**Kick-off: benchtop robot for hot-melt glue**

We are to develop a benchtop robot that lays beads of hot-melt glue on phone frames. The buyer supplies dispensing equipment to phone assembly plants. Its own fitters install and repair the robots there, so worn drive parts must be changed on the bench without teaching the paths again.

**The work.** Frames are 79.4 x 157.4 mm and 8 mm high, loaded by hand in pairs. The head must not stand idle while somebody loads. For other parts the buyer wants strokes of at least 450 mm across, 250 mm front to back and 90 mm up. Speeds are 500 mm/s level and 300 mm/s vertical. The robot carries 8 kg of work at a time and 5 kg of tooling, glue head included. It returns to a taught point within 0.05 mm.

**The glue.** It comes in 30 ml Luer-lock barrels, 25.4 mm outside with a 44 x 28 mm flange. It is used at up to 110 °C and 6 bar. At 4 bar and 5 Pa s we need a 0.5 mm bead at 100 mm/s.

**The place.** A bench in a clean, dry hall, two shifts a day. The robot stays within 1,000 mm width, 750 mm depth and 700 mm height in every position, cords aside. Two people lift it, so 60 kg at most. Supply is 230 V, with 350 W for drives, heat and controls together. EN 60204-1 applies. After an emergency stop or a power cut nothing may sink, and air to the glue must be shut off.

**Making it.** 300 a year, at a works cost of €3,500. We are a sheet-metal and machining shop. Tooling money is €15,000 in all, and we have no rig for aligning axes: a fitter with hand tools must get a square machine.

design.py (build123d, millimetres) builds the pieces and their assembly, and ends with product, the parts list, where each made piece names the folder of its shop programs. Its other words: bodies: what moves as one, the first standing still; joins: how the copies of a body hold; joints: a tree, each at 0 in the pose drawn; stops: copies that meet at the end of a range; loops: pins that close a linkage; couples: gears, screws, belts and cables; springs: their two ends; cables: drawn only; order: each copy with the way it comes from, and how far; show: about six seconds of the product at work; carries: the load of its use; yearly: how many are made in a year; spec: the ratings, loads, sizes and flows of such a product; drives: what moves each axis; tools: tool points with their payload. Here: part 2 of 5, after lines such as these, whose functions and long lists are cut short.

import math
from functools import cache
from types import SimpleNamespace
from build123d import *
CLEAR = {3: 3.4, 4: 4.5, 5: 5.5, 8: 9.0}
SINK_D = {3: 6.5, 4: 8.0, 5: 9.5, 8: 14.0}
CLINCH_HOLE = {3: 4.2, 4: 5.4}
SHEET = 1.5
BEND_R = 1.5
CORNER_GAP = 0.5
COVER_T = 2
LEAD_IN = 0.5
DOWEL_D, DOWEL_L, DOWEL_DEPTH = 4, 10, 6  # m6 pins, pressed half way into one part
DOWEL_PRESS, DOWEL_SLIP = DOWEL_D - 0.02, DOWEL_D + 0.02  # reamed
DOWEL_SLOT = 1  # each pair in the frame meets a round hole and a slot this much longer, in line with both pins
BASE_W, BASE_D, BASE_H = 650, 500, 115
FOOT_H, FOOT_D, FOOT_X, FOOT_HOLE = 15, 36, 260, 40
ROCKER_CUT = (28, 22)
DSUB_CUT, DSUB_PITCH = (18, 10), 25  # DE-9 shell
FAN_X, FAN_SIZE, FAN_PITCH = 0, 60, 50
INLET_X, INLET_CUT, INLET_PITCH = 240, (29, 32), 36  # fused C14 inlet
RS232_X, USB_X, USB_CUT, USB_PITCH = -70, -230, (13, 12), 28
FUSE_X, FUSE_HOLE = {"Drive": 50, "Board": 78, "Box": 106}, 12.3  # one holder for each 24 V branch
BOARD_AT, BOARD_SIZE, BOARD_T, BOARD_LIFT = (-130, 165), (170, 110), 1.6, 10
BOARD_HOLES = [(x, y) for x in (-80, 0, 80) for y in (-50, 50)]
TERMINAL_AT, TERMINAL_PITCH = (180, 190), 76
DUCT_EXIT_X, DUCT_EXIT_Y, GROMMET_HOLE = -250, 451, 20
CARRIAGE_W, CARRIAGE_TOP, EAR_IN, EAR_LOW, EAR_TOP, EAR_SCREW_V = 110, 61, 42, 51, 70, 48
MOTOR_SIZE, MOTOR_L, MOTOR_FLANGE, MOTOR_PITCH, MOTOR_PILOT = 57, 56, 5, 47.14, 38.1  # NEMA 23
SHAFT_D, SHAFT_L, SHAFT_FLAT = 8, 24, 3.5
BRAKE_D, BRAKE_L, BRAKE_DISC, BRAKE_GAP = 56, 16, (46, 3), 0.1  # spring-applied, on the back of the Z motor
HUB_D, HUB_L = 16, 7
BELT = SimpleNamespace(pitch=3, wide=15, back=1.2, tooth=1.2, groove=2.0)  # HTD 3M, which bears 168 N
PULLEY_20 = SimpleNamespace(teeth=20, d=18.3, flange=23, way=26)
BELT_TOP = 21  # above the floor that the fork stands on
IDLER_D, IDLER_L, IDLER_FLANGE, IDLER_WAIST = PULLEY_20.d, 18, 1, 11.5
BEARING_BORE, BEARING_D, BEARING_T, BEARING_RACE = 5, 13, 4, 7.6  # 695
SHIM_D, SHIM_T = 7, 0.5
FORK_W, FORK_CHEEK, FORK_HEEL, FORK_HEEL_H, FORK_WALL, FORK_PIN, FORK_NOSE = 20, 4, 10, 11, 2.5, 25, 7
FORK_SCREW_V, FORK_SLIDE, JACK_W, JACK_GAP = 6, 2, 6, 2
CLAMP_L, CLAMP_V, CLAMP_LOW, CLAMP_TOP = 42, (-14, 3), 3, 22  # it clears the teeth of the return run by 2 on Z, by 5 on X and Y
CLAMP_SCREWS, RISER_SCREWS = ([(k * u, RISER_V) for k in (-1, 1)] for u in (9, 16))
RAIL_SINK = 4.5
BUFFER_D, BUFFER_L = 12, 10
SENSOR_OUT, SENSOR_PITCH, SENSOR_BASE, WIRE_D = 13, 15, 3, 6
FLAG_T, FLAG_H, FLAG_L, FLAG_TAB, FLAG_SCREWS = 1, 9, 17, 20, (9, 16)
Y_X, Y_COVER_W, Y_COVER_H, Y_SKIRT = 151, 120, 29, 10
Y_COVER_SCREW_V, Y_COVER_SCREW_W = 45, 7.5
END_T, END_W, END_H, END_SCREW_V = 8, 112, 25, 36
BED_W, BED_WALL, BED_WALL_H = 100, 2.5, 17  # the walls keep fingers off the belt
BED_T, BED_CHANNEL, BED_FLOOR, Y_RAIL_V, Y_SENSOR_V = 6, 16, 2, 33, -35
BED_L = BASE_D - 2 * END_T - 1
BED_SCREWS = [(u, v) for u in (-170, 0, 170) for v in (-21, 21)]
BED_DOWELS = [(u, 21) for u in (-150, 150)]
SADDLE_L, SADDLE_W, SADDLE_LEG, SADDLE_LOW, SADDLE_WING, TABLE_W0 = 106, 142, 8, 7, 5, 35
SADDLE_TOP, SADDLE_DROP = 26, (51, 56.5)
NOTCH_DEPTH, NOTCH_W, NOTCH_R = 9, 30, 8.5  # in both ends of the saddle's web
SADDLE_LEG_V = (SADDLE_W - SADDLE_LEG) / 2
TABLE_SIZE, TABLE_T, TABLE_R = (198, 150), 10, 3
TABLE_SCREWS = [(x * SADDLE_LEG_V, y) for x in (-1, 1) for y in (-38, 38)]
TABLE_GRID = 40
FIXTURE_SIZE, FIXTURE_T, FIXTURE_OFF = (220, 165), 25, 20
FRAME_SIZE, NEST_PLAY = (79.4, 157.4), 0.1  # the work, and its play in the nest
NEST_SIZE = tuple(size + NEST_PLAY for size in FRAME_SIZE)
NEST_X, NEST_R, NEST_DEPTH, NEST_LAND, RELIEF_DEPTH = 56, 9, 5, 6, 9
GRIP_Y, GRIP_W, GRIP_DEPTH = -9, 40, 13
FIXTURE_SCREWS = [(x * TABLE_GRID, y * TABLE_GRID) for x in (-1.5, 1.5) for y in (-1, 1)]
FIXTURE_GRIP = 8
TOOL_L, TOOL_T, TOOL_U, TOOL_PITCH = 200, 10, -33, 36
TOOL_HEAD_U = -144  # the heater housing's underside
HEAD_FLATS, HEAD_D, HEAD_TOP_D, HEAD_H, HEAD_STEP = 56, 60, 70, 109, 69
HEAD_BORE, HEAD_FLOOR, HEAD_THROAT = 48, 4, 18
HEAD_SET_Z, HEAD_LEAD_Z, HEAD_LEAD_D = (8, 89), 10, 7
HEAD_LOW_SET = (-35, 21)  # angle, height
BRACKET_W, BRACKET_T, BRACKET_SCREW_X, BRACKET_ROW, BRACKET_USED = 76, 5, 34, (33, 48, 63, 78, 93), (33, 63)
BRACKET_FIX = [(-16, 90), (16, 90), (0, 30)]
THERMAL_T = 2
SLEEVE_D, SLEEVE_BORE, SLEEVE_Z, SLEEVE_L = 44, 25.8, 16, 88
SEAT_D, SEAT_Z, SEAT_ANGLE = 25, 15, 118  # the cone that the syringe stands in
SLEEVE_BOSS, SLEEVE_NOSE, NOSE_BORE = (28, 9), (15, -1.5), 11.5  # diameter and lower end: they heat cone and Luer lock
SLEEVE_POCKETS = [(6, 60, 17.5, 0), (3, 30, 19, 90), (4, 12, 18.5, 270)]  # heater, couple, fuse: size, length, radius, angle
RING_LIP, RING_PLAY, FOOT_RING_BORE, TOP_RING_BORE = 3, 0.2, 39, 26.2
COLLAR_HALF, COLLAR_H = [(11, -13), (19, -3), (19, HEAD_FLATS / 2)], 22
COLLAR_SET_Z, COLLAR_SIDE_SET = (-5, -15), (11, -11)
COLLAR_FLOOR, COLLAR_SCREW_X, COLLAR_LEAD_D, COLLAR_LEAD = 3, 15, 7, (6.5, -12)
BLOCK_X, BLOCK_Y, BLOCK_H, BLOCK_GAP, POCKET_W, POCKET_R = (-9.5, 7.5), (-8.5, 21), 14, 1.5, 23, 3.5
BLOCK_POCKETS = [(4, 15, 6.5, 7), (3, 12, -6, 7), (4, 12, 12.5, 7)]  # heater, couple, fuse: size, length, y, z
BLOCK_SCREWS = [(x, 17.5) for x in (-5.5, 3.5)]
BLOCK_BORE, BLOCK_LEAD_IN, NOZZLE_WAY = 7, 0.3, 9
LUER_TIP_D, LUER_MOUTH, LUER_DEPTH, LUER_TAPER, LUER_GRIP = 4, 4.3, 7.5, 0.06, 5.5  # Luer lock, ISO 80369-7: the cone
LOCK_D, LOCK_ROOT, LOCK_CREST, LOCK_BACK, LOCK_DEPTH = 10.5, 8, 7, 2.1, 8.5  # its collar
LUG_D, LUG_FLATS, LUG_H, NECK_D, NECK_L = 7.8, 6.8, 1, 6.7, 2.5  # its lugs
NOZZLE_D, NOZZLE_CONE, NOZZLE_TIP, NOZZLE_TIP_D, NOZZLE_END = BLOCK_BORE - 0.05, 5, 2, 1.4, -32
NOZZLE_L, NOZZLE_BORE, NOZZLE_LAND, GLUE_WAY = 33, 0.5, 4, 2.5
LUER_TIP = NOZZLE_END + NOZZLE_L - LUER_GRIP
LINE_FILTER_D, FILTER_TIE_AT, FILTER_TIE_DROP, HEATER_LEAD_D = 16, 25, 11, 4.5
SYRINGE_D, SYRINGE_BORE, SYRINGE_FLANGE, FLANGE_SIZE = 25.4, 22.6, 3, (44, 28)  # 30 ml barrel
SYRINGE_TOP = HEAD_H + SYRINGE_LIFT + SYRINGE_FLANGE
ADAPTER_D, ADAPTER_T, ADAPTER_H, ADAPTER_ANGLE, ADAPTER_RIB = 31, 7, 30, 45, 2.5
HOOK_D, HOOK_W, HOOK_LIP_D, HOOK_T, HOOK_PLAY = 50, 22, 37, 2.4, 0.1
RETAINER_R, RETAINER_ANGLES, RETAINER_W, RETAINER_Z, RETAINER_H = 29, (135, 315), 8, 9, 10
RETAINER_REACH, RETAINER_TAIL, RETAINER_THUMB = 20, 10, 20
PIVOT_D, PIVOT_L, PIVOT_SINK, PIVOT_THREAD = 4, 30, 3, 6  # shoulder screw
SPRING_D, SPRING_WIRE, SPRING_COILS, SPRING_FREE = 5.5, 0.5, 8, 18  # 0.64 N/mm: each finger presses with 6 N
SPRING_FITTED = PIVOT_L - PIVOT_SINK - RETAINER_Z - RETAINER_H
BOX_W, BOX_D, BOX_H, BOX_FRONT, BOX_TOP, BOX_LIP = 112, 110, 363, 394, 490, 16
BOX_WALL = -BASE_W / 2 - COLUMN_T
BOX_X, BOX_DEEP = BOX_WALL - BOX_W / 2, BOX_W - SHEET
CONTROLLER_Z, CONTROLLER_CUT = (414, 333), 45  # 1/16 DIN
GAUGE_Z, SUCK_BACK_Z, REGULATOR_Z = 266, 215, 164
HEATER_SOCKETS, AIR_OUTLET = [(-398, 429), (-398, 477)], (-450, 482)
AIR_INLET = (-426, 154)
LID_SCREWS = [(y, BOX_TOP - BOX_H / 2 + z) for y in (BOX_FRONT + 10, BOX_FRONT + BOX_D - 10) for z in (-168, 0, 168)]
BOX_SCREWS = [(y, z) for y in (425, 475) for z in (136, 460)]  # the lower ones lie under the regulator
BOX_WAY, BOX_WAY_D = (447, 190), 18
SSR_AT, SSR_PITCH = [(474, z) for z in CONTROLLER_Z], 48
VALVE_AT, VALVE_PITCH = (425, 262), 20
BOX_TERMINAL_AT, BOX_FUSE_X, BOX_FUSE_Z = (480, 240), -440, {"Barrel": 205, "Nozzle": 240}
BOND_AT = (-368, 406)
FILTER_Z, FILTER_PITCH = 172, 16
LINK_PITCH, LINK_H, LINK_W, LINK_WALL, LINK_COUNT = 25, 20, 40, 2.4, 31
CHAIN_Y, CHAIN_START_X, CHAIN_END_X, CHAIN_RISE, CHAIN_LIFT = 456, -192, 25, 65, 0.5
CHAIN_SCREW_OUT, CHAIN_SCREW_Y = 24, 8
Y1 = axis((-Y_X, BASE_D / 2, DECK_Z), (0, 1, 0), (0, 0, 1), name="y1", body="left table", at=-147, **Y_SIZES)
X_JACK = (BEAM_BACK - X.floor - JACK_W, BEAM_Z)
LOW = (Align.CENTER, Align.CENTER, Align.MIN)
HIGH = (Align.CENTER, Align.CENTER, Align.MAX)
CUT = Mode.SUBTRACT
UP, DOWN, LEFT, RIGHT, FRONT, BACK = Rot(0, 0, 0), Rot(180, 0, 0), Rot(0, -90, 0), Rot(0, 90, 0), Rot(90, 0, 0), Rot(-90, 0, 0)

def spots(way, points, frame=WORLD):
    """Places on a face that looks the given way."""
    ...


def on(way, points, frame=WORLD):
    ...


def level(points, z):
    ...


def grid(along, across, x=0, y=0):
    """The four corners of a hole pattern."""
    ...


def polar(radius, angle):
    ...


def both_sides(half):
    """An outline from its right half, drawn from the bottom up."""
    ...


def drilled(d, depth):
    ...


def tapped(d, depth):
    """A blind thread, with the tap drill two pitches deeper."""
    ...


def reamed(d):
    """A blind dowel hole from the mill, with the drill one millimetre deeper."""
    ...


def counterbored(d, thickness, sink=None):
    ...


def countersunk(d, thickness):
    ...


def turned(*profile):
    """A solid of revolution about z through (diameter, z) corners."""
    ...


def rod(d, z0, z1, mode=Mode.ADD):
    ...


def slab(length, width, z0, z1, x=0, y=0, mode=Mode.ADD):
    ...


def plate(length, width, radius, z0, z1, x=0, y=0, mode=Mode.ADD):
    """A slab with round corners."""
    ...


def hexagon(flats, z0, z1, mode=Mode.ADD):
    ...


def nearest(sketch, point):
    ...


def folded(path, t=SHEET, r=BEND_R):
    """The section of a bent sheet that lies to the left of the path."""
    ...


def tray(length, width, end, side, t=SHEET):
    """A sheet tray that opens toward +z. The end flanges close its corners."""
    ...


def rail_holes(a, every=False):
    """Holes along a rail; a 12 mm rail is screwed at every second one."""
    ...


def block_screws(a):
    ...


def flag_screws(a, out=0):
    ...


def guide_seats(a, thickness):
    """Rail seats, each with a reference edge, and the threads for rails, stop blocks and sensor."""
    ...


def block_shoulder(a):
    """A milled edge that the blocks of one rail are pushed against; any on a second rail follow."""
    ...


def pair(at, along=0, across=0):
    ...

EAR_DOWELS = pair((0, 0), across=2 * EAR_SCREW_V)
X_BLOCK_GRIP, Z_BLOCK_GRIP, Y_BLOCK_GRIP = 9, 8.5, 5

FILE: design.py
def make_home_flag():
    """Its tab lies on x = 0, its blade on y = 0."""
    with BuildPart() as flag:
        extrude(folded([(0, FLAG_TAB), (0, -FLAG_T / 2), (FLAG_L, -FLAG_T / 2)], FLAG_T, FLAG_T), FLAG_H / 2, both=True)
        with on(LEFT, [(0, v, 0) for v in FLAG_SCREWS]):
            drilled(CLEAR[3], FLAG_T)
    return flag.part


# ================================================================ made pieces: Y modules
def make_y_bed():
    with BuildPart() as bed:
        with BuildSketch(Plane.YZ):
            Polygon(*both_sides([(BED_W / 2, 0), (BED_W / 2, BED_WALL_H), (BED_W / 2 - BED_WALL, BED_WALL_H), (BED_W / 2 - BED_WALL, BED_T),
                                 (BED_CHANNEL, BED_T), (BED_CHANNEL, BED_FLOOR)]), align=None)
        extrude(amount=BED_L / 2, both=True)
        guide_seats(Y1, BED_T)
        plate(2 * (FORK_PIN + FORK_NOSE + 8), FORK_W + 0.4, 3.5, 0, BED_FLOOR, x=-BED_L / 2, mode=CUT)  # guides the fork
        with on(UP, [(Y1.motor, 0, BED_FLOOR)]):
            drilled(Y1.pulley.way, BED_FLOOR)
        with on(UP, level(BED_SCREWS, BED_T)):
            countersunk(4, BED_T)
        with on(UP, [(*BED_DOWELS[0], BED_T)]):
            drilled(DOWEL_SLIP, BED_T)
        with BuildSketch():
            with Locations(BED_DOWELS[1]):
                SlotCenterToCenter(DOWEL_SLOT, DOWEL_SLIP)
        extrude(amount=BED_T, mode=CUT)
    return bed.part


def make_y_end_block():
    with BuildPart() as block:
        Box(END_T, END_W, END_H, align=LOW)
        with on(DOWN, level(pair((0, 0), across=2 * END_SCREW_V), 0)):
            tapped(4, 8)
        with on(LEFT, [(-END_T / 2, k * Y_COVER_SCREW_V, Y_COVER_SCREW_W) for k in (-1, 1)]):
            drilled(4, END_T)
        with on(LEFT, [(-END_T / 2, 0, JACK_W)]):
            counterbored(4, END_T)
    return block.part


def make_y_cover():
    """Drawn on its back. Near each end it lies on a stop block, which props it against a leaning hand."""
    with BuildPart() as cover:
        tray(BASE_D + 2 * COVER_T, Y_COVER_W, Y_COVER_H - 1, Y_SKIRT, COVER_T)
        for way, end in ((LEFT, -1), (RIGHT, 1)):
            with on(way, [(end * (BASE_D / 2 + COVER_T), k * Y_COVER_SCREW_V, Y_COVER_H - Y_COVER_SCREW_W) for k in (-1, 1)]):
                drilled(CLEAR[4], COVER_T)
    return cover.part


SADDLE_DOWELS = pair((0, 0), across=2 * SADDLE_LEG_V)


def make_saddle():
    """It dips under both skirts of the cover and rises to the table. The seats of blocks and table are milled, and so is the blocks' shoulder."""
    half, wing, (drop_in, drop_out) = SADDLE_W / 2, SADDLE_LOW + SADDLE_WING, SADDLE_DROP
    with BuildPart() as saddle:
        with BuildSketch(Plane.YZ) as section:
            Polygon(*both_sides([(BED_CHANNEL, CLAMP_TOP), (BED_CHANNEL, Y1.under), (drop_in, Y1.under), (drop_in, SADDLE_LOW), (half, SADDLE_LOW),
                                 (half, TABLE_W0), (half - SADDLE_LEG, TABLE_W0), (half - SADDLE_LEG, wing), (drop_out, wing), (drop_out, SADDLE_TOP)]), align=None)
            fillet([nearest(section, (k * half, SADDLE_LOW)) for k in (-1, 1)], 3)
        extrude(amount=SADDLE_L / 2, both=True)
        block_shoulder(Y1)
        for end in (-1, 1):  # it clears idler, fork and pulley through the buffers' whole stroke
            plate(2 * NOTCH_DEPTH, NOTCH_W, NOTCH_R, CLAMP_TOP, SADDLE_TOP, x=end * SADDLE_L / 2, mode=CUT)
        with on(UP, level(block_screws(Y1), SADDLE_TOP)):
            counterbored(3, SADDLE_TOP - Y1.under, SADDLE_TOP - Y1.under - Y_BLOCK_GRIP)
        with on(UP, level(CLAMP_SCREWS, SADDLE_TOP)):
            countersunk(3, SADDLE_TOP - CLAMP_TOP)
        with on(UP, [(u, v, TABLE_W0) for v, u in TABLE_SCREWS]):
            tapped(4, 8)
        with on(UP, level(SADDLE_DOWELS, TABLE_W0)):
            reamed(DOWEL_PRESS)
        with Locations(flag_screws(Y1)):
            tapped(3, 6)
    return saddle.part


def make_table():
    with BuildPart() as table:
        plate(*TABLE_SIZE, TABLE_R, 0, TABLE_T)
        with on(UP, level(TABLE_SCREWS, TABLE_T)):
            counterbored(4, TABLE_T)
        with Locations((0, 0, TABLE_T)), GridLocations(TABLE_GRID, TABLE_GRID, 5, 4):  # M4 grid
            drilled(4, TABLE_T)
        with Locations((0, FIXTURE_OFF, TABLE_T)), GridLocations(TABLE_GRID, 0, 4, 1):  # dowels for a left or a right fixture
            drilled(DOWEL_PRESS, TABLE_T)
        with on(UP, level(pair((0, 0), 2 * SADDLE_LEG_V), TABLE_T)):  # it goes back on the saddle's dowels without new teaching
            drilled(DOWEL_SLIP, TABLE_T)
    return table.part


def make_fixture():
    with BuildPart() as fixture:
        plate(*FIXTURE_SIZE, 2, 0, FIXTURE_T)
        for x in (-NEST_X, NEST_X):
            plate(*NEST_SIZE, NEST_R, FIXTURE_T - NEST_DEPTH, FIXTURE_T, x=x, mode=CUT)
            plate(*(s - 2 * NEST_LAND for s in NEST_SIZE), NEST_R, FIXTURE_T - RELIEF_DEPTH, FIXTURE_T, x=x, mode=CUT)
        slab(FIXTURE_SIZE[0], GRIP_W, FIXTURE_T - GRIP_DEPTH, FIXTURE_T, y=GRIP_Y, mode=CUT)  # room for the fingers
        with on(UP, level(FIXTURE_SCREWS, FIXTURE_T)):
            counterbored(4, FIXTURE_T, FIXTURE_T - FIXTURE_GRIP)
        with on(UP, level(pair((0, 0), 2 * TABLE_GRID), FIXTURE_T)):
            drilled(DOWEL_D + 0.1, FIXTURE_T)
    return fixture.part


# ================================================================ made pieces: head
TOOL_ROWS = [(k - 1.5) * TOOL_PITCH for k in range(4)]
BRACKET_SCREWS = [(k * BRACKET_SCREW_X, z) for k in (-1, 1) for z in BRACKET_USED]
COLLAR_SCREWS = pair((0, 0), 2 * COLLAR_SCREW_X)
COLLAR_SET_SCREWS = [*spots(FRONT, [(0, COLLAR_HALF[0][1], z) for z in COLLAR_SET_Z]), *spots(LEFT, [(-COLLAR_HALF[1][0], *COLLAR_SIDE_SET)])]
BLOCK_SET_SCREWS = spots(UP, [(0, y, BLOCK_H) for _, _, y, _ in BLOCK_POCKETS])
RETAINER_POSTS = [polar(RETAINER_R, angle) for angle in RETAINER_ANGLES]
LOW_SET_SCREW = Rot(0, 0, HEAD_LOW_SET[0]) * Pos(HEAD_D / 2, 0, HEAD_LOW_SET[1]) * RIGHT
HEAD_SET_SCREWS = [*spots(FRONT, [(0, -HEAD_FLATS / 2, z) for z in HEAD_SET_Z]), *spots(LEFT, [(-HEAD_FLATS / 2, 0, HEAD_SET_Z[1])])]


def make_tool_plate():
    with BuildPart() as tool:
        plate(TOOL_L, CARRIAGE_W, 3, 0, TOOL_T, x=TOOL_U)
        with on(UP, [(u, k * EAR_SCREW_V, TOOL_T) for u in TOOL_ROWS for k in (-1, 1)]):
            counterbored(5, TOOL_T)
        with on(UP, [(TOOL_HEAD_U + z, x, TOOL_T) for x, z in BRACKET_SCREWS]):
            drilled(3, TOOL_T)
        with on(DOWN, level(EAR_DOWELS, 0)):
            reamed(DOWEL_SLIP)
    return tool.part


def make_head_bracket():
    with BuildPart() as bracket:
        plate(BRACKET_W, HEAD_H, 1, 0, BRACKET_T, y=HEAD_H / 2)
        with on(UP, [(k * BRACKET_SCREW_X, z, BRACKET_T) for k in (-1, 1) for z in BRACKET_ROW]):
            drilled(CLEAR[3], BRACKET_T)
        with on(DOWN, level(BRACKET_FIX, 0)):
            countersunk(4, BRACKET_T)
    return bracket.part


def make_thermal_spacer():
    low = TOOL_U - TOOL_L / 2 - TOOL_HEAD_U
    with BuildPart() as spacer:
        plate(BRACKET_W, HEAD_H - low, 1, 0, THERMAL_T, y=(HEAD_H + low) / 2)
        with on(UP, level(BRACKET_SCREWS, THERMAL_T)):
            drilled(CLEAR[3], THERMAL_T)
    return spacer.part


def make_heater_housing():
    wall = (HEAD_FLATS - HEAD_BORE) / 2
    with BuildPart() as housing:
        turned((HEAD_THROAT, 0), (HEAD_D, 0), (HEAD_D, HEAD_STEP), (HEAD_TOP_D, HEAD_STEP), (HEAD_TOP_D, HEAD_H), (HEAD_BORE + 2 * LEAD_IN, HEAD_H),
               (HEAD_BORE, HEAD_H - LEAD_IN), (HEAD_BORE, HEAD_FLOOR), (HEAD_THROAT, HEAD_FLOOR))
        Box(HEAD_FLATS, HEAD_FLATS, HEAD_H, align=LOW, mode=Mode.INTERSECT)
        with on(UP, level(RETAINER_POSTS, HEAD_H)):
            drilled(PIVOT_D + 0.1, PIVOT_SINK)
            tapped(3, PIVOT_SINK + PIVOT_THREAD + 1)
        with on(DOWN, level(COLLAR_SCREWS, 0)):
            drilled(3, HEAD_FLOOR)
        with Locations(HEAD_SET_SCREWS):
            drilled(3, wall + 1)
        with Locations(LOW_SET_SCREW):
            drilled(3, (HEAD_D - HEAD_BORE) / 2 + 1)
        with on(RIGHT, [(HEAD_FLATS / 2, 0, HEAD_LEAD_Z)]):
            drilled(HEAD_LEAD_D, wall + 1)
        for x, z in BRACKET_FIX:
            with on(BACK, [(x, HEAD_FLATS / 2, z)]):
                tapped(4, 6) if x else drilled(4, wall + 1)
    return housing.part


def on_seat(d):
    """The point of the syringe's cone that has this diameter."""
    return d, SEAT_Z - (SEAT_D - d) / 2 / math.tan(math.radians(SEAT_ANGLE / 2))


def make_heated_sleeve():
    """The syringe stands on its cone in it. Its nose heats the outlet down to the nozzle block."""
    top, (boss, boss_z), (nose, nose_z) = SLEEVE_Z + SLEEVE_L, SLEEVE_BOSS, SLEEVE_NOSE
    with BuildPart() as sleeve:
        turned((NOSE_BORE, nose_z), (nose, nose_z), (nose, boss_z), (boss, boss_z), (boss, SLEEVE_Z), (SLEEVE_D - 2 * LEAD_IN, SLEEVE_Z),
               (SLEEVE_D, SLEEVE_Z + LEAD_IN), (SLEEVE_D, top - LEAD_IN), (SLEEVE_D - 2 * LEAD_IN, top), (SLEEVE_BORE + 2 * LEAD_IN, top),
               (SLEEVE_BORE, top - LEAD_IN), (SLEEVE_BORE, SEAT_Z), on_seat(SEAT_D), on_seat(NOSE_BORE))
        for d, length, radius, angle in SLEEVE_POCKETS:
            with on(DOWN, [(*polar(radius, angle), SLEEVE_Z)]):
                drilled(d + 0.1, length + 0.5)
    return sleeve.part


def insulating_ring(bore, height):
    """Centres one end of the sleeve and keeps it off the housing."""
    outside, seat = HEAD_BORE - RING_PLAY, SLEEVE_D + RING_PLAY
    with BuildPart() as ring:
        turned((bore, 0), (outside - 2 * LEAD_IN, 0), (outside, LEAD_IN), (outside, height + RING_LIP), (seat, height + RING_LIP), (seat, height), (bore, height))
    return ring.part


def make_foot_ring():
    with BuildPart() as ring:
        add(insulating_ring(FOOT_RING_BORE, SLEEVE_Z - HEAD_FLOOR))
        with on(RIGHT, [(HEAD_BORE / 2, 0, HEAD_LEAD_Z - HEAD_FLOOR)]):
            drilled(HEAD_LEAD_D, HEAD_BORE / 4)
    return ring.part


def make_top_ring():
    return insulating_ring(TOP_RING_BORE, HEAD_H - SLEEVE_Z - SLEEVE_L)


def make_nozzle_collar():
    """Holds the nozzle block in an air gap; it comes off downward, with the head left in place."""
    floor, (front, rear) = COLLAR_FLOOR - COLLAR_H, BLOCK_Y
    with BuildPart() as collar:
        with BuildSketch() as outline:
            Polygon(*both_sides(COLLAR_HALF), align=None)
            fillet([nearest(outline, (k * COLLAR_HALF[1][0], COLLAR_HALF[1][1])) for k in (-1, 1)], 8)
        extrude(amount=-COLLAR_H)
        plate(POCKET_W, rear - front + 2 * BLOCK_GAP, POCKET_R, floor, 0, y=(front + rear) / 2, mode=CUT)
        with on(DOWN, [(0, 0, -COLLAR_H)]):
            drilled(NOZZLE_WAY, COLLAR_FLOOR)
        for depth, points in ((COLLAR_H, COLLAR_SCREWS), (COLLAR_FLOOR, BLOCK_SCREWS)):
            with on(DOWN, level(points, -COLLAR_H)):
                countersunk(3, depth)
        with Locations(COLLAR_SET_SCREWS):
            drilled(3, 8)
        with on(RIGHT, [(COLLAR_HALF[1][0], *COLLAR_LEAD)]):
            drilled(COLLAR_LEAD_D, 8)
    return collar.part


def block_slab(high):
    slab(BLOCK_X[1] - BLOCK_X[0], BLOCK_Y[1] - BLOCK_Y[0], 0, high, sum(BLOCK_X) / 2, sum(BLOCK_Y) / 2)


def make_block_pad():
    with BuildPart() as pad:
        block_slab(THERMAL_T)
        for d, points in ((NOZZLE_WAY, [(0, 0)]), (CLEAR[3], BLOCK_SCREWS)):
            with on(UP, level(points, THERMAL_T)):
                drilled(d, THERMAL_T)
    return pad.part


def make_nozzle_block():
    """It heats and centres the nozzle, which slides through it."""
    with BuildPart() as block:
        block_slab(BLOCK_H)
        with on(UP, [(0, 0, BLOCK_H)]):
            drilled(BLOCK_BORE, BLOCK_H)
            Cone(BLOCK_BORE / 2, BLOCK_BORE / 2 + BLOCK_LEAD_IN, BLOCK_LEAD_IN, align=HIGH, mode=CUT)
        with on(DOWN, level(BLOCK_SCREWS, 0)):
            tapped(3, 6)
        for d, length, y, z in BLOCK_POCKETS:
            with on(RIGHT, [(BLOCK_X[1], y, z)]):
                drilled(d + 0.1, length)
        with Locations(BLOCK_SET_SCREWS):
            drilled(3, BLOCK_H / 2)
    return block.part


def make_nozzle():
    """Its hub locks into the syringe's collar with a quarter turn, and it comes out with the syringe."""
    neck, land = -LUG_H - NECK_L, NOZZLE_LAND - NOZZLE_L
    with BuildPart() as nozzle:
        turned((NOZZLE_BORE, -NOZZLE_L), (NOZZLE_TIP_D, -NOZZLE_L), (NOZZLE_TIP_D, NOZZLE_TIP - NOZZLE_L), (NOZZLE_D, NOZZLE_TIP + NOZZLE_CONE - NOZZLE_L),
               (NOZZLE_D, neck), (NECK_D, neck), (NECK_D, -LUG_H), (LUG_D, -LUG_H), (LUG_D, 0), (LUER_MOUTH, 0),
               (LUER_MOUTH - LUER_TAPER * LUER_DEPTH, -LUER_DEPTH), (GLUE_WAY, -LUER_DEPTH), (GLUE_WAY, land), (NOZZLE_BORE, land))
        for k in (-1, 1):
            slab(LUG_D, 1, -LUG_H, 0, y=k * (LUG_FLATS + 1) / 2, mode=CUT)
    return nozzle.part


def make_retainer():
    """A sprung finger that keeps the syringe down in its seat; it takes no air thrust. A thumb swings it aside, and lifts it back on."""
    lift, lug = SYRINGE_TOP + ADAPTER_T - HEAD_H - RETAINER_Z, RETAINER_TAIL / 2
    with BuildPart() as finger:
        with BuildSketch(Plane.XZ) as outline:
            Polygon((-RETAINER_REACH, lift), (-7, lift), (-7, 0), (RETAINER_TAIL, 0), (RETAINER_TAIL, RETAINER_THUMB), (lug, RETAINER_THUMB),
                    (lug, RETAINER_H), (-RETAINER_REACH, RETAINER_H), align=None)
            fillet([nearest(outline, (-7, lift)), nearest(outline, (lug, RETAINER_H))], 1.6)
        extrude(amount=RETAINER_W / 2, both=True)
        with on(UP, [(0, 0, RETAINER_H)]):
            drilled(PIVOT_D + 0.1, RETAINER_H)
    return finger.part


def make_retainer_spring():
    with BuildPart() as spring:
        rod(SPRING_D, 0, SPRING_FITTED)
        rod(SPRING_D - 2 * SPRING_WIRE, 0, SPRING_FITTED, CUT)
    return spring.part


# ================================================================ made pieces: side box and board
BOX_FRAME = Plane((BOX_WALL, BOX_FRONT + BOX_D / 2, BOX_TOP - BOX_H / 2), x_dir=(0, 1, 0), z_dir=(-1, 0, 0)).location
SSR_STUDS = [p for at in SSR_AT for p in pair(at, across=SSR_PITCH)]
VALVE_STUDS = pair(VALVE_AT, across=VALVE_PITCH)
TERMINAL_STUDS = pair(BOX_TERMINAL_AT, across=TERMINAL_PITCH)
BOX_STUDS = SSR_STUDS + VALVE_STUDS + TERMINAL_STUDS


def box_front(z):
    return Pos(BOX_X, BOX_FRONT, z) * FRONT


def make_side_box():
    """Its floor lies on the column; top, bottom and front fold up from it, and the front turns in as a lip."""
    inside, zone, x, y = BOX_FRAME.inverse(), SHEET + BEND_R, BOX_D / 2, BOX_H / 2
    with BuildPart() as box:
        extrude(Plane.XZ * folded([(BOX_LIP - x, BOX_DEEP), (-x, BOX_DEEP), (-x, 0), (x - SHEET, 0)]), y - zone, both=True)
        extrude(Plane.YZ.offset(zone - x) * folded([(-y, BOX_DEEP), (-y, 0), (y, 0), (y, BOX_DEEP)]), BOX_D - zone - SHEET, dir=(1, 0, 0))
        slab(SHEET, BOX_H, zone + SHEET, BOX_DEEP - zone - SHEET, x=SHEET / 2 - x)
        for k in (-1, 1):
            slab(BOX_D - 2 * SHEET - CORNER_GAP, SHEET, zone + SHEET, BOX_DEEP, CORNER_GAP / 2, k * (y - SHEET / 2))
        with Locations([inside * box_front(z) for z in CONTROLLER_Z]):
            Box(CONTROLLER_CUT, CONTROLLER_CUT, SHEET, align=HIGH, mode=CUT)
        for d, z in ((40.5, GAUGE_Z), (12.3, SUCK_BACK_Z), (30.5, REGULATOR_Z)):
            with Locations(inside * box_front(z)):
                drilled(d, SHEET)
        for d, points in ((16.2, HEATER_SOCKETS), (12.3, [AIR_OUTLET]), (CLEAR[4], [BOND_AT])):
            with on(UP, level(points, BOX_TOP), inside):
                drilled(d, SHEET)
        for d, points in ((CLEAR[4], BOX_SCREWS), (BOX_WAY_D, [BOX_WAY]), (4, BOX_STUDS), (SINK_D[4], [X_JACK])):
            with on(RIGHT, [(BOX_WALL, y, z) for y, z in points], inside):
                drilled(d, SHEET)
        with on(LEFT, [(BOX_WALL - BOX_DEEP, y, z) for y, z in LID_SCREWS[:3]], inside):
            drilled(CLINCH_HOLE[3], SHEET)
    return box.part


def make_side_box_back():
    inside, zone, x = BOX_FRAME.inverse(), SHEET + BEND_R, BOX_D / 2
    with BuildPart() as wall:
        extrude(Plane.XZ * folded([(x, 0), (x, BOX_DEEP), (x - BOX_LIP, BOX_DEEP)]), BOX_H / 2 - zone, both=True)
        slab(SHEET, BOX_H, 0, BOX_DEEP - zone - SHEET, x=x - SHEET / 2)
        with on(BACK, [(AIR_INLET[0], BOX_FRONT + BOX_D, AIR_INLET[1])], inside):
            drilled(14.3, SHEET)
        with on(BACK, [(BOX_FUSE_X, BOX_FRONT + BOX_D, z) for z in BOX_FUSE_Z.values()], inside):
            drilled(FUSE_HOLE, SHEET)
        with on(LEFT, [(BOX_WALL - BOX_DEEP, y, z) for y, z in LID_SCREWS[3:]], inside):
            drilled(CLINCH_HOLE[3], SHEET)
    return wall.part


def make_side_box_lid():
    with BuildPart() as lid:
        plate(BOX_D, BOX_H, 2, 0, SHEET)
        with on(UP, [(y - BOX_FRONT - BOX_D / 2, z - BOX_TOP + BOX_H / 2, SHEET) for y, z in LID_SCREWS]):
            drilled(CLEAR[3], SHEET)
    return lid.part


def make_motion_board():
    with BuildPart() as board:
        Box(*BOARD_SIZE, BOARD_T, align=LOW)
        with on(UP, level(BOARD_HOLES, BOARD_T)):
            drilled(3.2, BOARD_T)
    return board.part

# ================================================================ bought pieces, to their catalogue sizes
@cache
def make_screw(name):
    """By its name, such as "Cap screw M4x12"."""
    kind, size = name.split(" screw M")
    d, length = map(int, size.split("x"))
    tip = [(0, -length), (0.77 * d, -length), (d, 0.12 * d - length)]
    with BuildPart() as screw:
        if kind == "Cap":
            head = {3: 5.5, 4: 7, 5: 8.5, 8: 13}[d]
            turned(*tip, (d, 0), (head, 0), (head, 0.9 * d), (0.9 * head, d), (0, d))
            hexagon({3: 2.5, 4: 3, 5: 4, 8: 6}[d], 0.45 * d, d, CUT)
        elif kind == "Pan":
            head, high = {3: (5.6, 2.4), 4: (8, 3.1)}[d]
            turned(*tip, (d, 0), (head, 0), (head, 0.42 * high), (0.85 * head, 0.78 * high), (0.58 * head, high), (0, high))
            for size in ((0.55 * head, 0.12 * head), (0.12 * head, 0.55 * head)):
                slab(*size, 0.4 * high, high, mode=CUT)
        elif kind == "Countersunk":
            turned(*tip, (d, -0.62 * d), (2.24 * d, 0), (0, 0))
            hexagon({3: 2, 4: 2.5}[d], -0.44 * d, 0, CUT)
        else:
            turned(*tip, (d, 0), (0, 0))
            hexagon(d / 2, -0.52 * d, 0, CUT)
    return screw.part


def nut(d, flats, high):
    with BuildPart() as part:
        hexagon(flats, 0, high)
        rod(d, 0, high, CUT)
    return part.part


def ring(outside, bore, high):
    with BuildPart() as part:
        rod(outside, 0, high)
        rod(bore, 0, high, CUT)
    return part.part


def revolved(*profile):
    with BuildPart() as part:
        turned(*profile)
    return part.part


def make_m3_nut():
    return nut(3, 5.5, 2.4)


def make_m4_nut():
    return nut(4, 7, 3.2)


def make_m12_nut():
    return nut(12, 18, 6)


def make_m14_nut():
    return nut(14, 21, 7)


def make_socket_nut():
    return nut(16, 19, 3)


def make_clinch_nut(d):
    body, high = {3: (6.3, 1.5), 4: (7.9, 2)}[d]
    return revolved((d, -0.9), (CLINCH_HOLE[d], -0.9), (CLINCH_HOLE[d], 0), (body, 0), (body, high), (d, high))


def make_stud():
    return revolved((0, 0), (4, 0), (4, 11.5), (3.1, 12), (0, 12))


def make_standoff():
    return ring(CLINCH_HOLE[3], 3, BOARD_LIFT)


def make_dowel(d, length):
    return revolved((0, 0), (0.8 * d, 0), (d, 0.1 * d), (d, length - 0.1 * d), (0.8 * d, length), (0, length))


def make_pillar(length):
    with BuildPart() as pillar:
        hexagon(7, 0, length)
        rod(4, -6, 0)
        rod(4, length - 10, length, CUT)
    return pillar.part


def make_slot_nut():
    with BuildPart() as slider:
        with BuildSketch(Plane.XZ):
            Polygon(*both_sides([(6.1, -6), (7.8, -4.3), (7.8, 0), (3.9, 0), (3.9, 3)]), align=None)
        extrude(amount=11, both=True)
        rod(8, -6, 3, CUT)
    return slider.part


def make_foot():
    return revolved((0, -FOOT_H), (FOOT_D - 5, -FOOT_H), (FOOT_D, 0), (FOOT_D, SHEET), (8, SHEET), (8, 13), (0, 13))


def make_buffer():
    return revolved((0, -8), (4, -8), (4, 0), (BUFFER_D, 0), (BUFFER_D, BUFFER_L - 1), (BUFFER_D - 2, BUFFER_L), (0, BUFFER_L))


def make_grommet():
    return revolved((15, -4), (19, -4), (22, -SHEET), (GROMMET_HOLE, -SHEET), (GROMMET_HOLE, 0), (24, 0), (24, 2.5), (15, 2.5))


def make_lead_sleeve(length):
    return ring(WIRE_D + 0.4, WIRE_D - 1.6, length)


def make_cable_bush(hole, wall):
    """Its flange lies on z = 0; the shank lines the whole hole, and a bead springs out behind it."""
    bore, shank = hole - 2.6, hole + 0.4
    return revolved((bore, -wall - 2), (hole - 1, -wall - 2), (hole + 1.2, -wall), (shank, -wall), (shank, 0), (hole + 3, 0), (hole + 3, 1.5), (bore, 1.5))


def make_motor_stator():
    with BuildPart() as stator:
        plate(MOTOR_SIZE, MOTOR_SIZE, 4, -MOTOR_L, 0)
        for x, y in grid(MOTOR_PITCH + 10, MOTOR_PITCH + 10):
            plate(19, 19, 4.5, -MOTOR_L, -MOTOR_FLANGE, x, y, CUT)
        rod(MOTOR_PILOT, 0, 1.6)
        slab(6, 14, -MOTOR_L + 2, -MOTOR_L + 12, x=-MOTOR_SIZE / 2 - 3)
        with on(UP, level(grid(MOTOR_PITCH, MOTOR_PITCH), 0)):
            drilled(5, MOTOR_FLANGE)
        rod(SHAFT_D + 0.1, -46, 1.6, CUT)
        rod(30.4, -42.2, -9.8, CUT)
    return stator.part


def make_motor_rotor():
    with BuildPart() as rotor:
        turned((0, -45.8), (SHAFT_D, -45.8), (SHAFT_D, -42), (30, -42), (30, -10), (SHAFT_D, -10), (SHAFT_D, SHAFT_L - LEAD_IN),
               (SHAFT_D - 2 * LEAD_IN, SHAFT_L), (0, SHAFT_L))
        slab(2, SHAFT_D, 4, SHAFT_L, x=SHAFT_FLAT + 1, mode=CUT)
    return rotor.part


BRAKE_DISC_Z = -MOTOR_L - 2 - BRAKE_DISC[1]


def make_z_motor_stator():
    with BuildPart() as stator:
        add(make_motor_stator())
        rod(SHAFT_D + 0.1, -MOTOR_L, 0, CUT)
    return stator.part


def make_z_motor_rotor():
    """Its shaft runs on through the back, and carries the brake's friction disc."""
    with BuildPart() as rotor:
        add(make_motor_rotor())
        rod(SHAFT_D, BRAKE_DISC_Z, -MOTOR_L / 2)
        rod(BRAKE_DISC[0], BRAKE_DISC_Z, BRAKE_DISC_Z + BRAKE_DISC[1])
    return rotor.part


def make_z_brake():
    """Springs clamp the disc unless the coil draws the armature back; drawn released."""
    with BuildPart() as brake:
        rod(BRAKE_D, -MOTOR_L - BRAKE_L, -MOTOR_L)
        rod(SHAFT_D + 2, BRAKE_DISC_Z, -MOTOR_L, CUT)
        rod(BRAKE_DISC[0] + 1, BRAKE_DISC_Z - BRAKE_GAP, BRAKE_DISC_Z + BRAKE_DISC[1] + BRAKE_GAP, CUT)
    return brake.part


PULLEY_SET_SCREWS = [*spots(RIGHT, [(SHAFT_FLAT + 4, 0, -HUB_L / 2)]), *spots(BACK, [(0, SHAFT_D / 2 + 4, -HUB_L / 2)])]


def belt_grooves(wheel, z0, z1):
    with Locations((0, 0, z1)), PolarLocations((wheel.d + BELT.groove) / 2 - BELT.tooth, wheel.teeth):
        drilled(BELT.groove, z1 - z0)


def make_pulley(wheel):
    top = BELT.wide + 2
    with BuildPart() as pulley:
        turned((SHAFT_D + 0.03, -HUB_L), (HUB_D, -HUB_L), (HUB_D, 0), (wheel.flange, 0), (wheel.flange, 1), (wheel.d, 1), (wheel.d, top),
               (wheel.flange, top), (wheel.flange, top + 1), (SHAFT_D + 0.03, top + 1))
        belt_grooves(wheel, 1, top)
        with on(RIGHT, [(HUB_D / 2, 0, -HUB_L / 2)]):
            drilled(3, HUB_D / 2)
        with on(BACK, [(0, HUB_D / 2, -HUB_L / 2)]):
            drilled(3, HUB_D / 2)
    return pulley.part


def make_idler():
    seat, rim = BEARING_D - 0.012, PULLEY_20.flange  # N7 seats for two 695 bearings, which the fork's cheeks shut in
    with BuildPart() as idler:
        turned((seat + 0.6, 0), (rim, 0), (rim, IDLER_FLANGE), (IDLER_D, IDLER_FLANGE), (IDLER_D, IDLER_L - IDLER_FLANGE),
               (rim, IDLER_L - IDLER_FLANGE), (rim, IDLER_L), (seat + 0.6, IDLER_L), (seat, IDLER_L - 0.3), (seat, IDLER_L - BEARING_T),
               (IDLER_WAIST, IDLER_L - BEARING_T), (IDLER_WAIST, BEARING_T), (seat, BEARING_T), (seat, 0.3))
        belt_grooves(PULLEY_20, IDLER_FLANGE, IDLER_L - IDLER_FLANGE)
    return idler.part


def make_belt(a):  # a cut length whose ends meet in the clamp, drawn as its closed back without teeth
    lean = 2 * math.degrees(math.atan2(a.motor_v, a.motor - a.idler))
    with BuildPart() as belt:
        with BuildSketch(Plane.XY.offset(a.floor + BELT_TOP - BELT.wide)):
            for more, mode in ((BELT.back, Mode.ADD), (0, CUT)):
                wheels = [(Vector(a.idler, 0), IDLER_D / 2 + more, 180), (Vector(a.motor, a.motor_v), a.pulley.d / 2 + more, 0)]
                with BuildLine():
                    arcs = [ThreePointArc(*(c + Vector(polar(r, k)) for k in (-90, far, 90 + lean))) for c, r, far in wheels]
                    for end in (0, 1):
                        Line(arcs[0] @ end, arcs[1] @ end)
                make_face(mode=mode)
        extrude(amount=BELT.wide, dir=(0, 0, 1))
    return belt.part


def make_bearing_outer():
    return ring(BEARING_D, BEARING_RACE + 0.6, BEARING_T)


def make_bearing_inner():
    return ring(BEARING_RACE, BEARING_BORE, BEARING_T)


def make_bearing_spacer():
    return ring(SHIM_D, BEARING_BORE + 0.1, IDLER_L - 2 * BEARING_T)


def make_shim():
    return ring(SHIM_D, BEARING_BORE + 0.1, SHIM_T)


def make_rail(a):
    wide, high = a.guide.rail
    with BuildPart() as rail:
        Box(a.rail, wide, high, align=LOW)
        for k in (-1, 1):
            slab(a.rail, 2, high - 3.5, high - 1.5, y=k * wide / 2, mode=CUT)
        with on(UP, [(u, 0, high) for u in rail_holes(a, every=True)]):
            drilled(3.5, high)
            drilled(6, RAIL_SINK)
    return rail.part


def make_guide_block(guide):
    (wide, high), length = guide.rail, guide.block[0]
    with BuildPart() as block:
        slab(*guide.block, guide.under, guide.high)
        slab(length, wide + 0.1, 0, high + 0.3, mode=CUT)
        for k in (-1, 1):
            slab(length, 1.9, high - 3.45, high - 1.55, y=k * wide / 2)
        with on(UP, level(grid(*guide.holes), guide.high)):
            drilled(3, guide.thread)
    return block.part


def make_home_sensor():
    with BuildPart() as sensor:
        slab(22, 12, 0, SENSOR_BASE)
        slab(7, 12, SENSOR_BASE, 18)
        slab(7, 5, 8, 18, mode=CUT)
        with on(UP, level(pair((0, 0), SENSOR_PITCH), SENSOR_BASE)):
            drilled(CLEAR[3], SENSOR_BASE)
    return sensor.part


def chain_cheek(hub, way, reach, bored):
    """A side plate of a link, round at its own pin and cut back where its neighbour swings."""
    far = hub + way * LINK_PITCH
    with BuildSketch() as cheek:
        with Locations((hub, 0)):
            Circle(LINK_H / 2)
        with Locations((hub + way * reach / 2, 0)):
            Rectangle(reach, LINK_H)
        if reach == LINK_PITCH:
            with Locations((far, 0)):
                Circle(LINK_H / 2 + 0.3, mode=CUT)
            Polygon((far, 0), (far, 11), (far - way * 12.8, 11), align=None, mode=CUT)
        if bored:
            with Locations((hub, 0)):
                Circle(2.6, mode=CUT)
    return cheek.sketch


def chain_side(cheek, outside, thick=LINK_WALL):
    """Both side plates, with their outer faces so far from the middle."""
    for y in (outside, thick - outside):
        extrude(Plane.XZ.offset(-y) * cheek, thick, dir=(0, -1, 0))


LINK_INSIDE = LINK_W / 2 - LINK_WALL - 0.2


def chain_pins(x):
    for way, k in ((BACK, 1), (FRONT, -1)):
        with on(way, [(x, k * LINK_INSIDE, 0)]):
            Cylinder(2.5, LINK_WALL, align=LOW)


def make_chain_link():
    outer, inner = chain_cheek(0, 1, LINK_PITCH, True), chain_cheek(LINK_PITCH, -1, LINK_PITCH, False)
    with BuildPart() as link:
        chain_side(outer, LINK_W / 2)
        chain_side(inner, LINK_INSIDE)
        chain_pins(LINK_PITCH)
        for k in (-1, 1):
            slab(4, 1, -LINK_H / 2, 8, x=LINK_PITCH / 2, y=k * LINK_INSIDE)
        slab(14, 2 * (LINK_INSIDE - LINK_WALL), -LINK_H / 2, 2 - LINK_H / 2, x=15)
        slab(7, 2 * (LINK_INSIDE - LINK_WALL), LINK_H / 2 - 2, LINK_H / 2, x=16.5)
    return link.part


def chain_end(way, outside):
    floor = way * (LINK_H / 2 + CHAIN_LIFT)
    low, high = sorted((floor, floor - way * 2.5))
    with BuildPart() as end:
        chain_side(chain_cheek(0, way, 32, way > 0), outside)
        slab(16, 2 * outside, low, high, x=way * CHAIN_SCREW_OUT)
        with on(UP, level(pair((way * CHAIN_SCREW_OUT, 0), across=2 * CHAIN_SCREW_Y), high)):
            drilled(CLEAR[3], high - low)
        if way < 0:
            chain_pins(0)
    return end.part


def make_chain_fixed_end():
    return chain_end(-1, LINK_INSIDE)


def make_chain_moving_end():
    return chain_end(1, LINK_W / 2)


# ---------------------------------------------------------------- in the head
BLOCK_Z = COLLAR_FLOOR + THERMAL_T - COLLAR_H


def make_syringe():
    root, mouth, lugs = LUER_TIP + LOCK_DEPTH, LUER_TIP + LOCK_BACK, LUER_TIP + LUER_GRIP - LUG_H
    with BuildPart() as syringe:
        rod(FLANGE_SIZE[0], SYRINGE_TOP - SYRINGE_FLANGE, SYRINGE_TOP)
        slab(*FLANGE_SIZE, 0, SYRINGE_TOP, mode=Mode.INTERSECT)
        turned((0, LUER_TIP), (LUER_TIP_D, LUER_TIP), (LUER_TIP_D + LUER_TAPER * LOCK_DEPTH, root), (LOCK_ROOT, root), (LOCK_ROOT, mouth), (LOCK_D, mouth),
               on_seat(LOCK_D), on_seat(SYRINGE_D), (SYRINGE_D, SYRINGE_TOP), (0, SYRINGE_TOP))
        with BuildSketch(Plane.XY.offset(lugs)):  # the collar's two-start thread is drawn only where the lugs lie on it
            Circle(LOCK_D / 2 - 1)
            Circle(LOCK_CREST / 2, mode=CUT)
            Rectangle(LOCK_D, LOCK_CREST / 2, mode=Mode.INTERSECT)
        extrude(amount=-LUG_H)
        with BuildSketch(Plane.XZ):
            Polygon((0, LUER_TIP), (1, LUER_TIP), *((d / 2, z + 1.6) for d, z in map(on_seat, (2, SYRINGE_BORE))), (SYRINGE_BORE / 2, SYRINGE_TOP), (0, SYRINGE_TOP), align=None)
        revolve(axis=Axis.Z, mode=CUT)
    return syringe.part


def make_piston():
    lip = SYRINGE_BORE + 0.08  # wipes the bore
    return revolved((0, 0), (lip, 7), (lip, 20), (SYRINGE_BORE - 2, 20), (SYRINGE_BORE - 2, 8), (0, 1.6))


def make_air_adapter():
    """A quarter turn takes its two hooks under the syringe's flange, so that the air's 241 N stay between the two."""
    plug, lip, arm = SYRINGE_BORE - 0.3, -SYRINGE_FLANGE - HOOK_PLAY, ADAPTER_T - 1
    with BuildPart() as adapter:
        turned((0, 0), (FLANGE_SIZE[0] + 0.6, 0), (FLANGE_SIZE[0] + 0.6, lip), (HOOK_LIP_D, lip), (HOOK_LIP_D, lip - HOOK_T), (HOOK_D, lip - HOOK_T),
               (HOOK_D, arm - 1), (HOOK_D - 2, arm), (0, arm))
        Box(2 * HOOK_D, HOOK_W, HOOK_D, mode=Mode.INTERSECT)
        turned((0, -9), (plug, -9), (plug, -6.4), (19.4, -6.4), (19.4, -3.6), (plug, -3.6), (plug, 0), (ADAPTER_D, 0), (ADAPTER_D, arm - 1), (ADAPTER_D - 2, ADAPTER_T),
               (11, ADAPTER_T), (8, 12), (7, 17), (10.5, 18), (10.5, 25), (6, 26), (6, ADAPTER_H), (0, ADAPTER_H))
        with BuildSketch(Plane.XZ):  # a rib over each arm and down its hook
            Polygon(*both_sides([(HOOK_D / 2 - 1, 1), (HOOK_D / 2 - 1, lip - HOOK_T), (HOOK_D / 2 + 1.5, lip - HOOK_T), (HOOK_D / 2 + 1.5, arm - 1),
                                 (HOOK_D / 2 - 2, arm + 2), (3, 13)]), align=None)
        extrude(amount=ADAPTER_RIB / 2, both=True)
        rod(2.5, -9, ADAPTER_H, CUT)
    return adapter.part


def make_o_ring():
    with BuildPart() as seal:
        Torus(10.5, 1)
    return seal.part


def make_cartridge(d, length):
    return revolved((0, -length), (d, -length), (d, 0), (0, 0))


def make_retainer_post():
    with BuildPart() as post:
        turned((0, -PIVOT_THREAD), (3, -PIVOT_THREAD), (3, 0), (PIVOT_D, 0), (PIVOT_D, PIVOT_L), (7, PIVOT_L), (7, PIVOT_L + 2.6), (6.2, PIVOT_L + 3), (0, PIVOT_L + 3))
        hexagon(2.5, PIVOT_L + 1, PIVOT_L + 3, CUT)
    return post.part


def make_line_filter():
    return revolved((4, 0), (12, 0), (12, 5), (18, 6), (18, 14), (LINE_FILTER_D, 15), (LINE_FILTER_D, 38), (21, 39), (21, 48), (12, 50), (12, 56), (4, 56))


def make_cable_tie():
    """Drawn tight round the two heater leads."""
    with BuildPart() as tie:
        plate(6.7, 11.3, 3.3, -1.8, 1.8)
        slab(4.5, 5, -2.3, 2.3, x=4.8)
        plate(4.5, 9.1, 2.2, -3, 3, mode=CUT)
    return tie.part


def make_filter_tie():
    """Round the line filter and both heater leads."""
    with BuildPart() as tie:
        with BuildSketch():
            for more, mode in ((1.1, Mode.ADD), (0, CUT)):
                big, small = LINE_FILTER_D / 2 + more, HEATER_LEAD_D / 2 + more
                lean = math.degrees(math.asin((big - small) / math.hypot(2.3, FILTER_TIE_DROP)) - math.atan2(2.3, FILTER_TIE_DROP))
                with BuildLine():
                    top = ThreePointArc(polar(big, 180 + lean), (0, big), polar(big, -lean))
                    turns = [ThreePointArc(*(Vector(k * 2.3, -FILTER_TIE_DROP) + Vector(polar(small, k * a - 90)) for a in (90 - lean, 45, 0))) for k in (-1, 1)]
                    for end, turn in enumerate(turns):
                        Line(top @ end, turn @ 0)
                    Line(turns[0] @ 1, turns[1] @ 1)
                make_face(mode=mode)
        extrude(amount=1.8, both=True)
        slab(4.5, 4.5, -2.3, 2.3, x=LINE_FILTER_D / 2 + 2.5)
    return tie.part


def make_anchor_tie():
    """Through the tool plate's top hole and round its edge, with both heater leads under it."""
    with BuildPart() as tie:
        plate(7.2, TOOL_T + 12.4, 2.5, -1.8, 1.8, y=TOOL_T / 2)
        slab(5, 4.5, -2.3, 2.3, y=-8.2)
        plate(5, TOOL_T + 10.2, 1, -3, 3, y=TOOL_T / 2, mode=CUT)
    return tie.part


def make_phone_frame():
    width, length = FRAME_SIZE
    with BuildPart() as frame:
        plate(width, length, NEST_R, 0, 8)
        fillet(frame.edges().group_by(Axis.Z)[-1], 1.5)
        plate(width - 8, length - 8, NEST_R - 4, 2, 8, mode=CUT)
        for size, at in (((46, 7), (0, 66)), ((8, 8), (-18, 40)), ((9, 4), (4, 10)), ((9, 4), (0, -28)), ((16, 6), (14, -62))):
            plate(*size, 1.5, 0, 2, *at, CUT)
    return frame.part


# ---------------------------------------------------------------- panel parts; the panel's face is z = 0
def barbs(half, width):
    """Two snap ramps that catch behind the panel."""
    with BuildSketch(Plane.XZ) as ramps:
        for k in (-1, 1):
            Polygon((k * (half - 0.5), -SHEET), (k * (half + 0.7), -SHEET), (k * (half - 0.5), -SHEET - 8), align=None)
    extrude(ramps.sketch, width / 2, both=True)


def make_button_base():
    return revolved((0, -14), (22, -14), (22, 0), (30, 0), (30, 4), (0, 4))


def make_button_bezel():
    return revolved((24, 4), (29.5, 4), (29.5, 10.5), (27.5, 12), (24, 12))


def make_button_cap():
    return revolved((0, 4), (23.6, 4), (23.6, 12), (21, 12.8), (0, 13))


def make_stop_mushroom():
    with BuildPart() as knob:
        turned((0, 4), (20, 4), (20, 19), (35, 19), (35, 27), (0, 28))
        fillet(knob.edges().filter_by(GeomType.CIRCLE).sort_by(Axis.Z)[-1], 3)
    return knob.part


def make_contact_block():
    with BuildPart() as block:
        rod(28, -15, -SHEET)
        slab(30, 26, -42, -15)
        rod(22, -14.5, -SHEET, CUT)
    return block.part


def make_rocker_frame():
    with BuildPart() as frame:
        plate(32, 25, 1, 0, 2.5)
        slab(ROCKER_CUT[0] - 0.4, ROCKER_CUT[1] - 0.4, -20, 0)
        barbs(ROCKER_CUT[0] / 2 - 0.2, 10)
        for x, y in grid(16, 11):
            slab(0.8, 6.3, -29, -20, x, y)
        slab(22.4, 17.4, -3, 2.5, mode=CUT)
    return frame.part


def make_rocker():
    with BuildPart() as rocker:
        with BuildSketch(Plane.XZ):
            Polygon((-11, -3), (11, -3), (11, 7), (0, 3.8), (-11, 3), align=None)
        extrude(amount=8.5, both=True)
    return rocker.part


def make_blanking_plug():
    return revolved((0, 1.6), (20, 1.3), (24.5, 0.5), (24.5, 0), (22.1, 0), (22.1, -SHEET), (23.2, -SHEET), (21, -7), (19.5, -7), (19.5, 0), (0, 0))


def make_dsub_socket():
    with BuildPart() as socket:
        plate(31, 12.5, 1, -SHEET - 4, -SHEET)
        slab(19, 10, -SHEET - 11, -SHEET - 4)
        plate(16.4, 8, 2, -SHEET, 4.5)
        with on(UP, level(pair((0, 0), DSUB_PITCH), -SHEET)):
            drilled(3, 4)
    return socket.part


def make_jack_post():
    with BuildPart() as post:
        hexagon(4.8, 0, 4)
        rod(3, -5, 0)
        rod(2.5, 1, 4, CUT)
    return post.part


def make_dsub_plug():
    with BuildPart() as plug:
        plate(34, 16, 2, 0.5, 12)
        for z, size in ((12, (32, 15, 3)), (30, (14, 13, 5))):
            with BuildSketch(Plane.XY.offset(z)):
                RectangleRounded(*size)
        loft()
        rod(8.5, 30, 48)
        for k in range(4):
            rod(12.5 - k, 31.5 + 4.3 * k, 34.3 + 4.3 * k)
        with GridLocations(DSUB_PITCH, 0, 2, 1):
            with Locations((0, 0, 12)):
                Cylinder(3.4, 23, align=LOW)
            Cylinder(3.2, 4.3, align=LOW, mode=CUT)
        plate(16.34, 7.94, 2, 0, 4.5, mode=CUT)  # grips the socket's shell
    return plug.part


def make_usb_socket():
    with BuildPart() as socket:
        plate(36, 14, 4, -SHEET - 6, -SHEET)
        slab(18, 14, -SHEET - 24, -SHEET - 6)
        slab(8.5, 8, -SHEET - 8, 0, mode=CUT)
        with on(UP, level(pair((0, 0), USB_PITCH), -SHEET)):
            drilled(3, 6)
    return socket.part


def make_mains_inlet():
    with BuildPart() as inlet:
        plate(45, 36, 4, -SHEET - 5, -SHEET)
        slab(INLET_CUT[0] - 0.6, INLET_CUT[1] - 0.6, -52, 1)
        slab(24, 16, -16, 1, y=5, mode=CUT)
        slab(22, 7, -0.5, 1, y=-9.5, mode=CUT)
        for x, y in ((-7, 3), (7, 3), (0, 7)):
            slab(2, 4, -16, -3, x, y)
        with on(UP, level(pair((0, 0), INLET_PITCH), -SHEET)):
            drilled(CLEAR[3], 5)
    return inlet.part


def make_fan():
    with BuildPart() as fan:
        plate(FAN_SIZE, FAN_SIZE, 4, -SHEET - 15, -SHEET)
        rod(FAN_SIZE - 3, -SHEET - 15, -SHEET, CUT)
        rod(26, -SHEET - 15, -SHEET - 1)
        for size in ((FAN_SIZE - 1, 3), (3, FAN_SIZE - 1)):
            slab(*size, -SHEET - 15, -SHEET - 13)
        with Locations((0, 0, -SHEET - 7)), PolarLocations(19.5, 7):
            Box(15, 13, 1, rotation=(35, 0, 0))
        with on(UP, level(grid(FAN_PITCH, FAN_PITCH), -SHEET)):
            drilled(CLEAR[4], 15)
    return fan.part


CONTROLLER_DEPTH, REGULATOR_DEPTH = 80, 34


def make_controller():
    with BuildPart() as case:
        plate(48, 48, 1.5, 0, 8)
        slab(CONTROLLER_CUT - 0.4, CONTROLLER_CUT - 0.4, -CONTROLLER_DEPTH, 0)
        barbs(CONTROLLER_CUT / 2 - 0.2, 12)
        for y in (13, 1):
            slab(29, 10, 7.2, 8, 1.5, y, CUT)
        slab(42, 9, 7.2, 8, y=-12, mode=CUT)
        with Locations((-17, 7, 8)), GridLocations(0, 6, 1, 4):  # state lamps
            drilled(2, 0.5)
    return case.part


def make_controller_display():
    with BuildPart() as digits:
        slab(28.6, 9.6, 7.2, 7.6)
        with Locations((0, 0, 7.6)), GridLocations(6.8, 0, 4, 1):
            Box(5, 8, 0.4, align=LOW)
            with GridLocations(0, 3.5, 1, 2):
                Box(3, 2.4, 0.4, align=LOW, mode=CUT)
    return digits.part


def make_controller_keys():
    with BuildPart() as keys:
        slab(41.6, 8.6, 7.2, 8, y=-12)
        with Locations((0, -12, 8)), GridLocations(10, 0, 4, 1):
            Cylinder(3, 0.7, align=LOW)
    return keys.part


def make_gauge_case():
    return revolved((0, -36), (10, -36), (10, -20), (40, -20), (40, 0), (46, 0), (46, 3), (43, 6), (38, 6), (38, 1), (0, 1))


def make_gauge_dial():
    with BuildPart() as dial:
        rod(37.8, 1, 3)
        with Locations((0, 0, 3)), PolarLocations(15.5, 11, -45, 297):
            Box(4, 0.7, 0.4, align=HIGH, mode=CUT)
    return dial.part


def make_gauge_pointer():
    with BuildPart() as pointer:
        with BuildSketch(Plane.XY.offset(3)):
            Polygon((-9, -1.3), (15, -0.3), (15, 0.3), (-9, 1.3), align=None, rotation=220)
            Circle(2.3)
        extrude(amount=0.8)
    return pointer.part


def make_gauge_glass():
    return revolved((0, 4.5), (38, 4.5), (38, 5.5), (0, 5.5))


def make_gauge_nut():
    return ring(47, 40, 6)


def make_regulator():
    with BuildPart() as body:
        plate(40, 40, 4, -REGULATOR_DEPTH, -SHEET)
        rod(30, -SHEET, 9)
        with on(DOWN, level(grid(20, 20), -REGULATOR_DEPTH)):
            drilled(6.2, 8)
    return body.part


def make_regulator_knob():
    with BuildPart() as knob:
        turned((0, 9), (29, 9), (26, 38), (22, 41), (0, 42))
        with Locations((0, 0, 42)), PolarLocations(14.4, 16):
            drilled(2.6, 28)
    return knob.part


def make_regulator_ring():
    return revolved((30, 0), (37, 0), (37, 4.5), (35, 6), (30, 6))


def make_suck_back_valve():
    with BuildPart() as valve:
        slab(18, 30, -40, -SHEET)
        rod(12, -SHEET, 12)
    return valve.part


def make_suck_back_knob():
    with BuildPart() as knob:
        turned((0, 12), (6, 12), (6, 16), (11.5, 16), (11.5, 27), (9.5, 28), (0, 28))
        with Locations((0, 0, 28)), PolarLocations(6, 12):
            drilled(1.2, 12)
    return knob.part


def make_bulkhead(thread, tube):
    with BuildPart() as union:
        hexagon(thread + 2, 0, 4)
        turned((0, -16), (thread, -16), (thread, 4), (thread - 2, 4), (thread - 2, 8), (0, 8))
        rod(tube, -16, 8, CUT)
    return union.part


def make_fuse_holder():
    """The fuse comes out with the slotted cap."""
    with BuildPart() as holder:
        turned((0, -28), (10, -28), (10, -9), (12, -9), (12, 0), (15, 0), (15, 3), (12, 3), (12, 9), (0, 9))
        slab(12, 1.2, 7.5, 9, mode=CUT)
    return holder.part


def make_heater_socket():
    return revolved((0, -14), (12, -14), (12, -8), (16, -8), (16, 0), (19, 0), (19, 2), (16, 2), (16, 8), (0, 8))


def make_heater_plug():
    return revolved((16, 3), (18.5, 3), (18.5, 11), (15, 12), (15, 24), (11, 27), (11, 30), (14, 30), (14, 35), (0, 35), (0, 8), (16, 8))


def make_air_filter():
    """On its bracket; z points away from the column, y is up."""
    with BuildPart() as unit:
        slab(30, 62, 0, 2, y=-23)
        slab(24, 22, 2, 25, y=-33)
        slab(40, 34, 25, 65, y=-33)
        with on(FRONT, [(0, -50, 45)]):
            Cylinder(18, 48, align=LOW)
        with on(FRONT, [(0, -98, 45)]):
            Cone(18, 9, 14, align=LOW)
        with on(UP, [(0, -33, 77)]):  # push-in inlet for 8 mm tube
            Cylinder(7, 12, align=HIGH)
            drilled(8, 18)
        with on(UP, level(pair((0, 0), FILTER_PITCH), 2)):
            drilled(CLEAR[4], 2)
    return unit.part
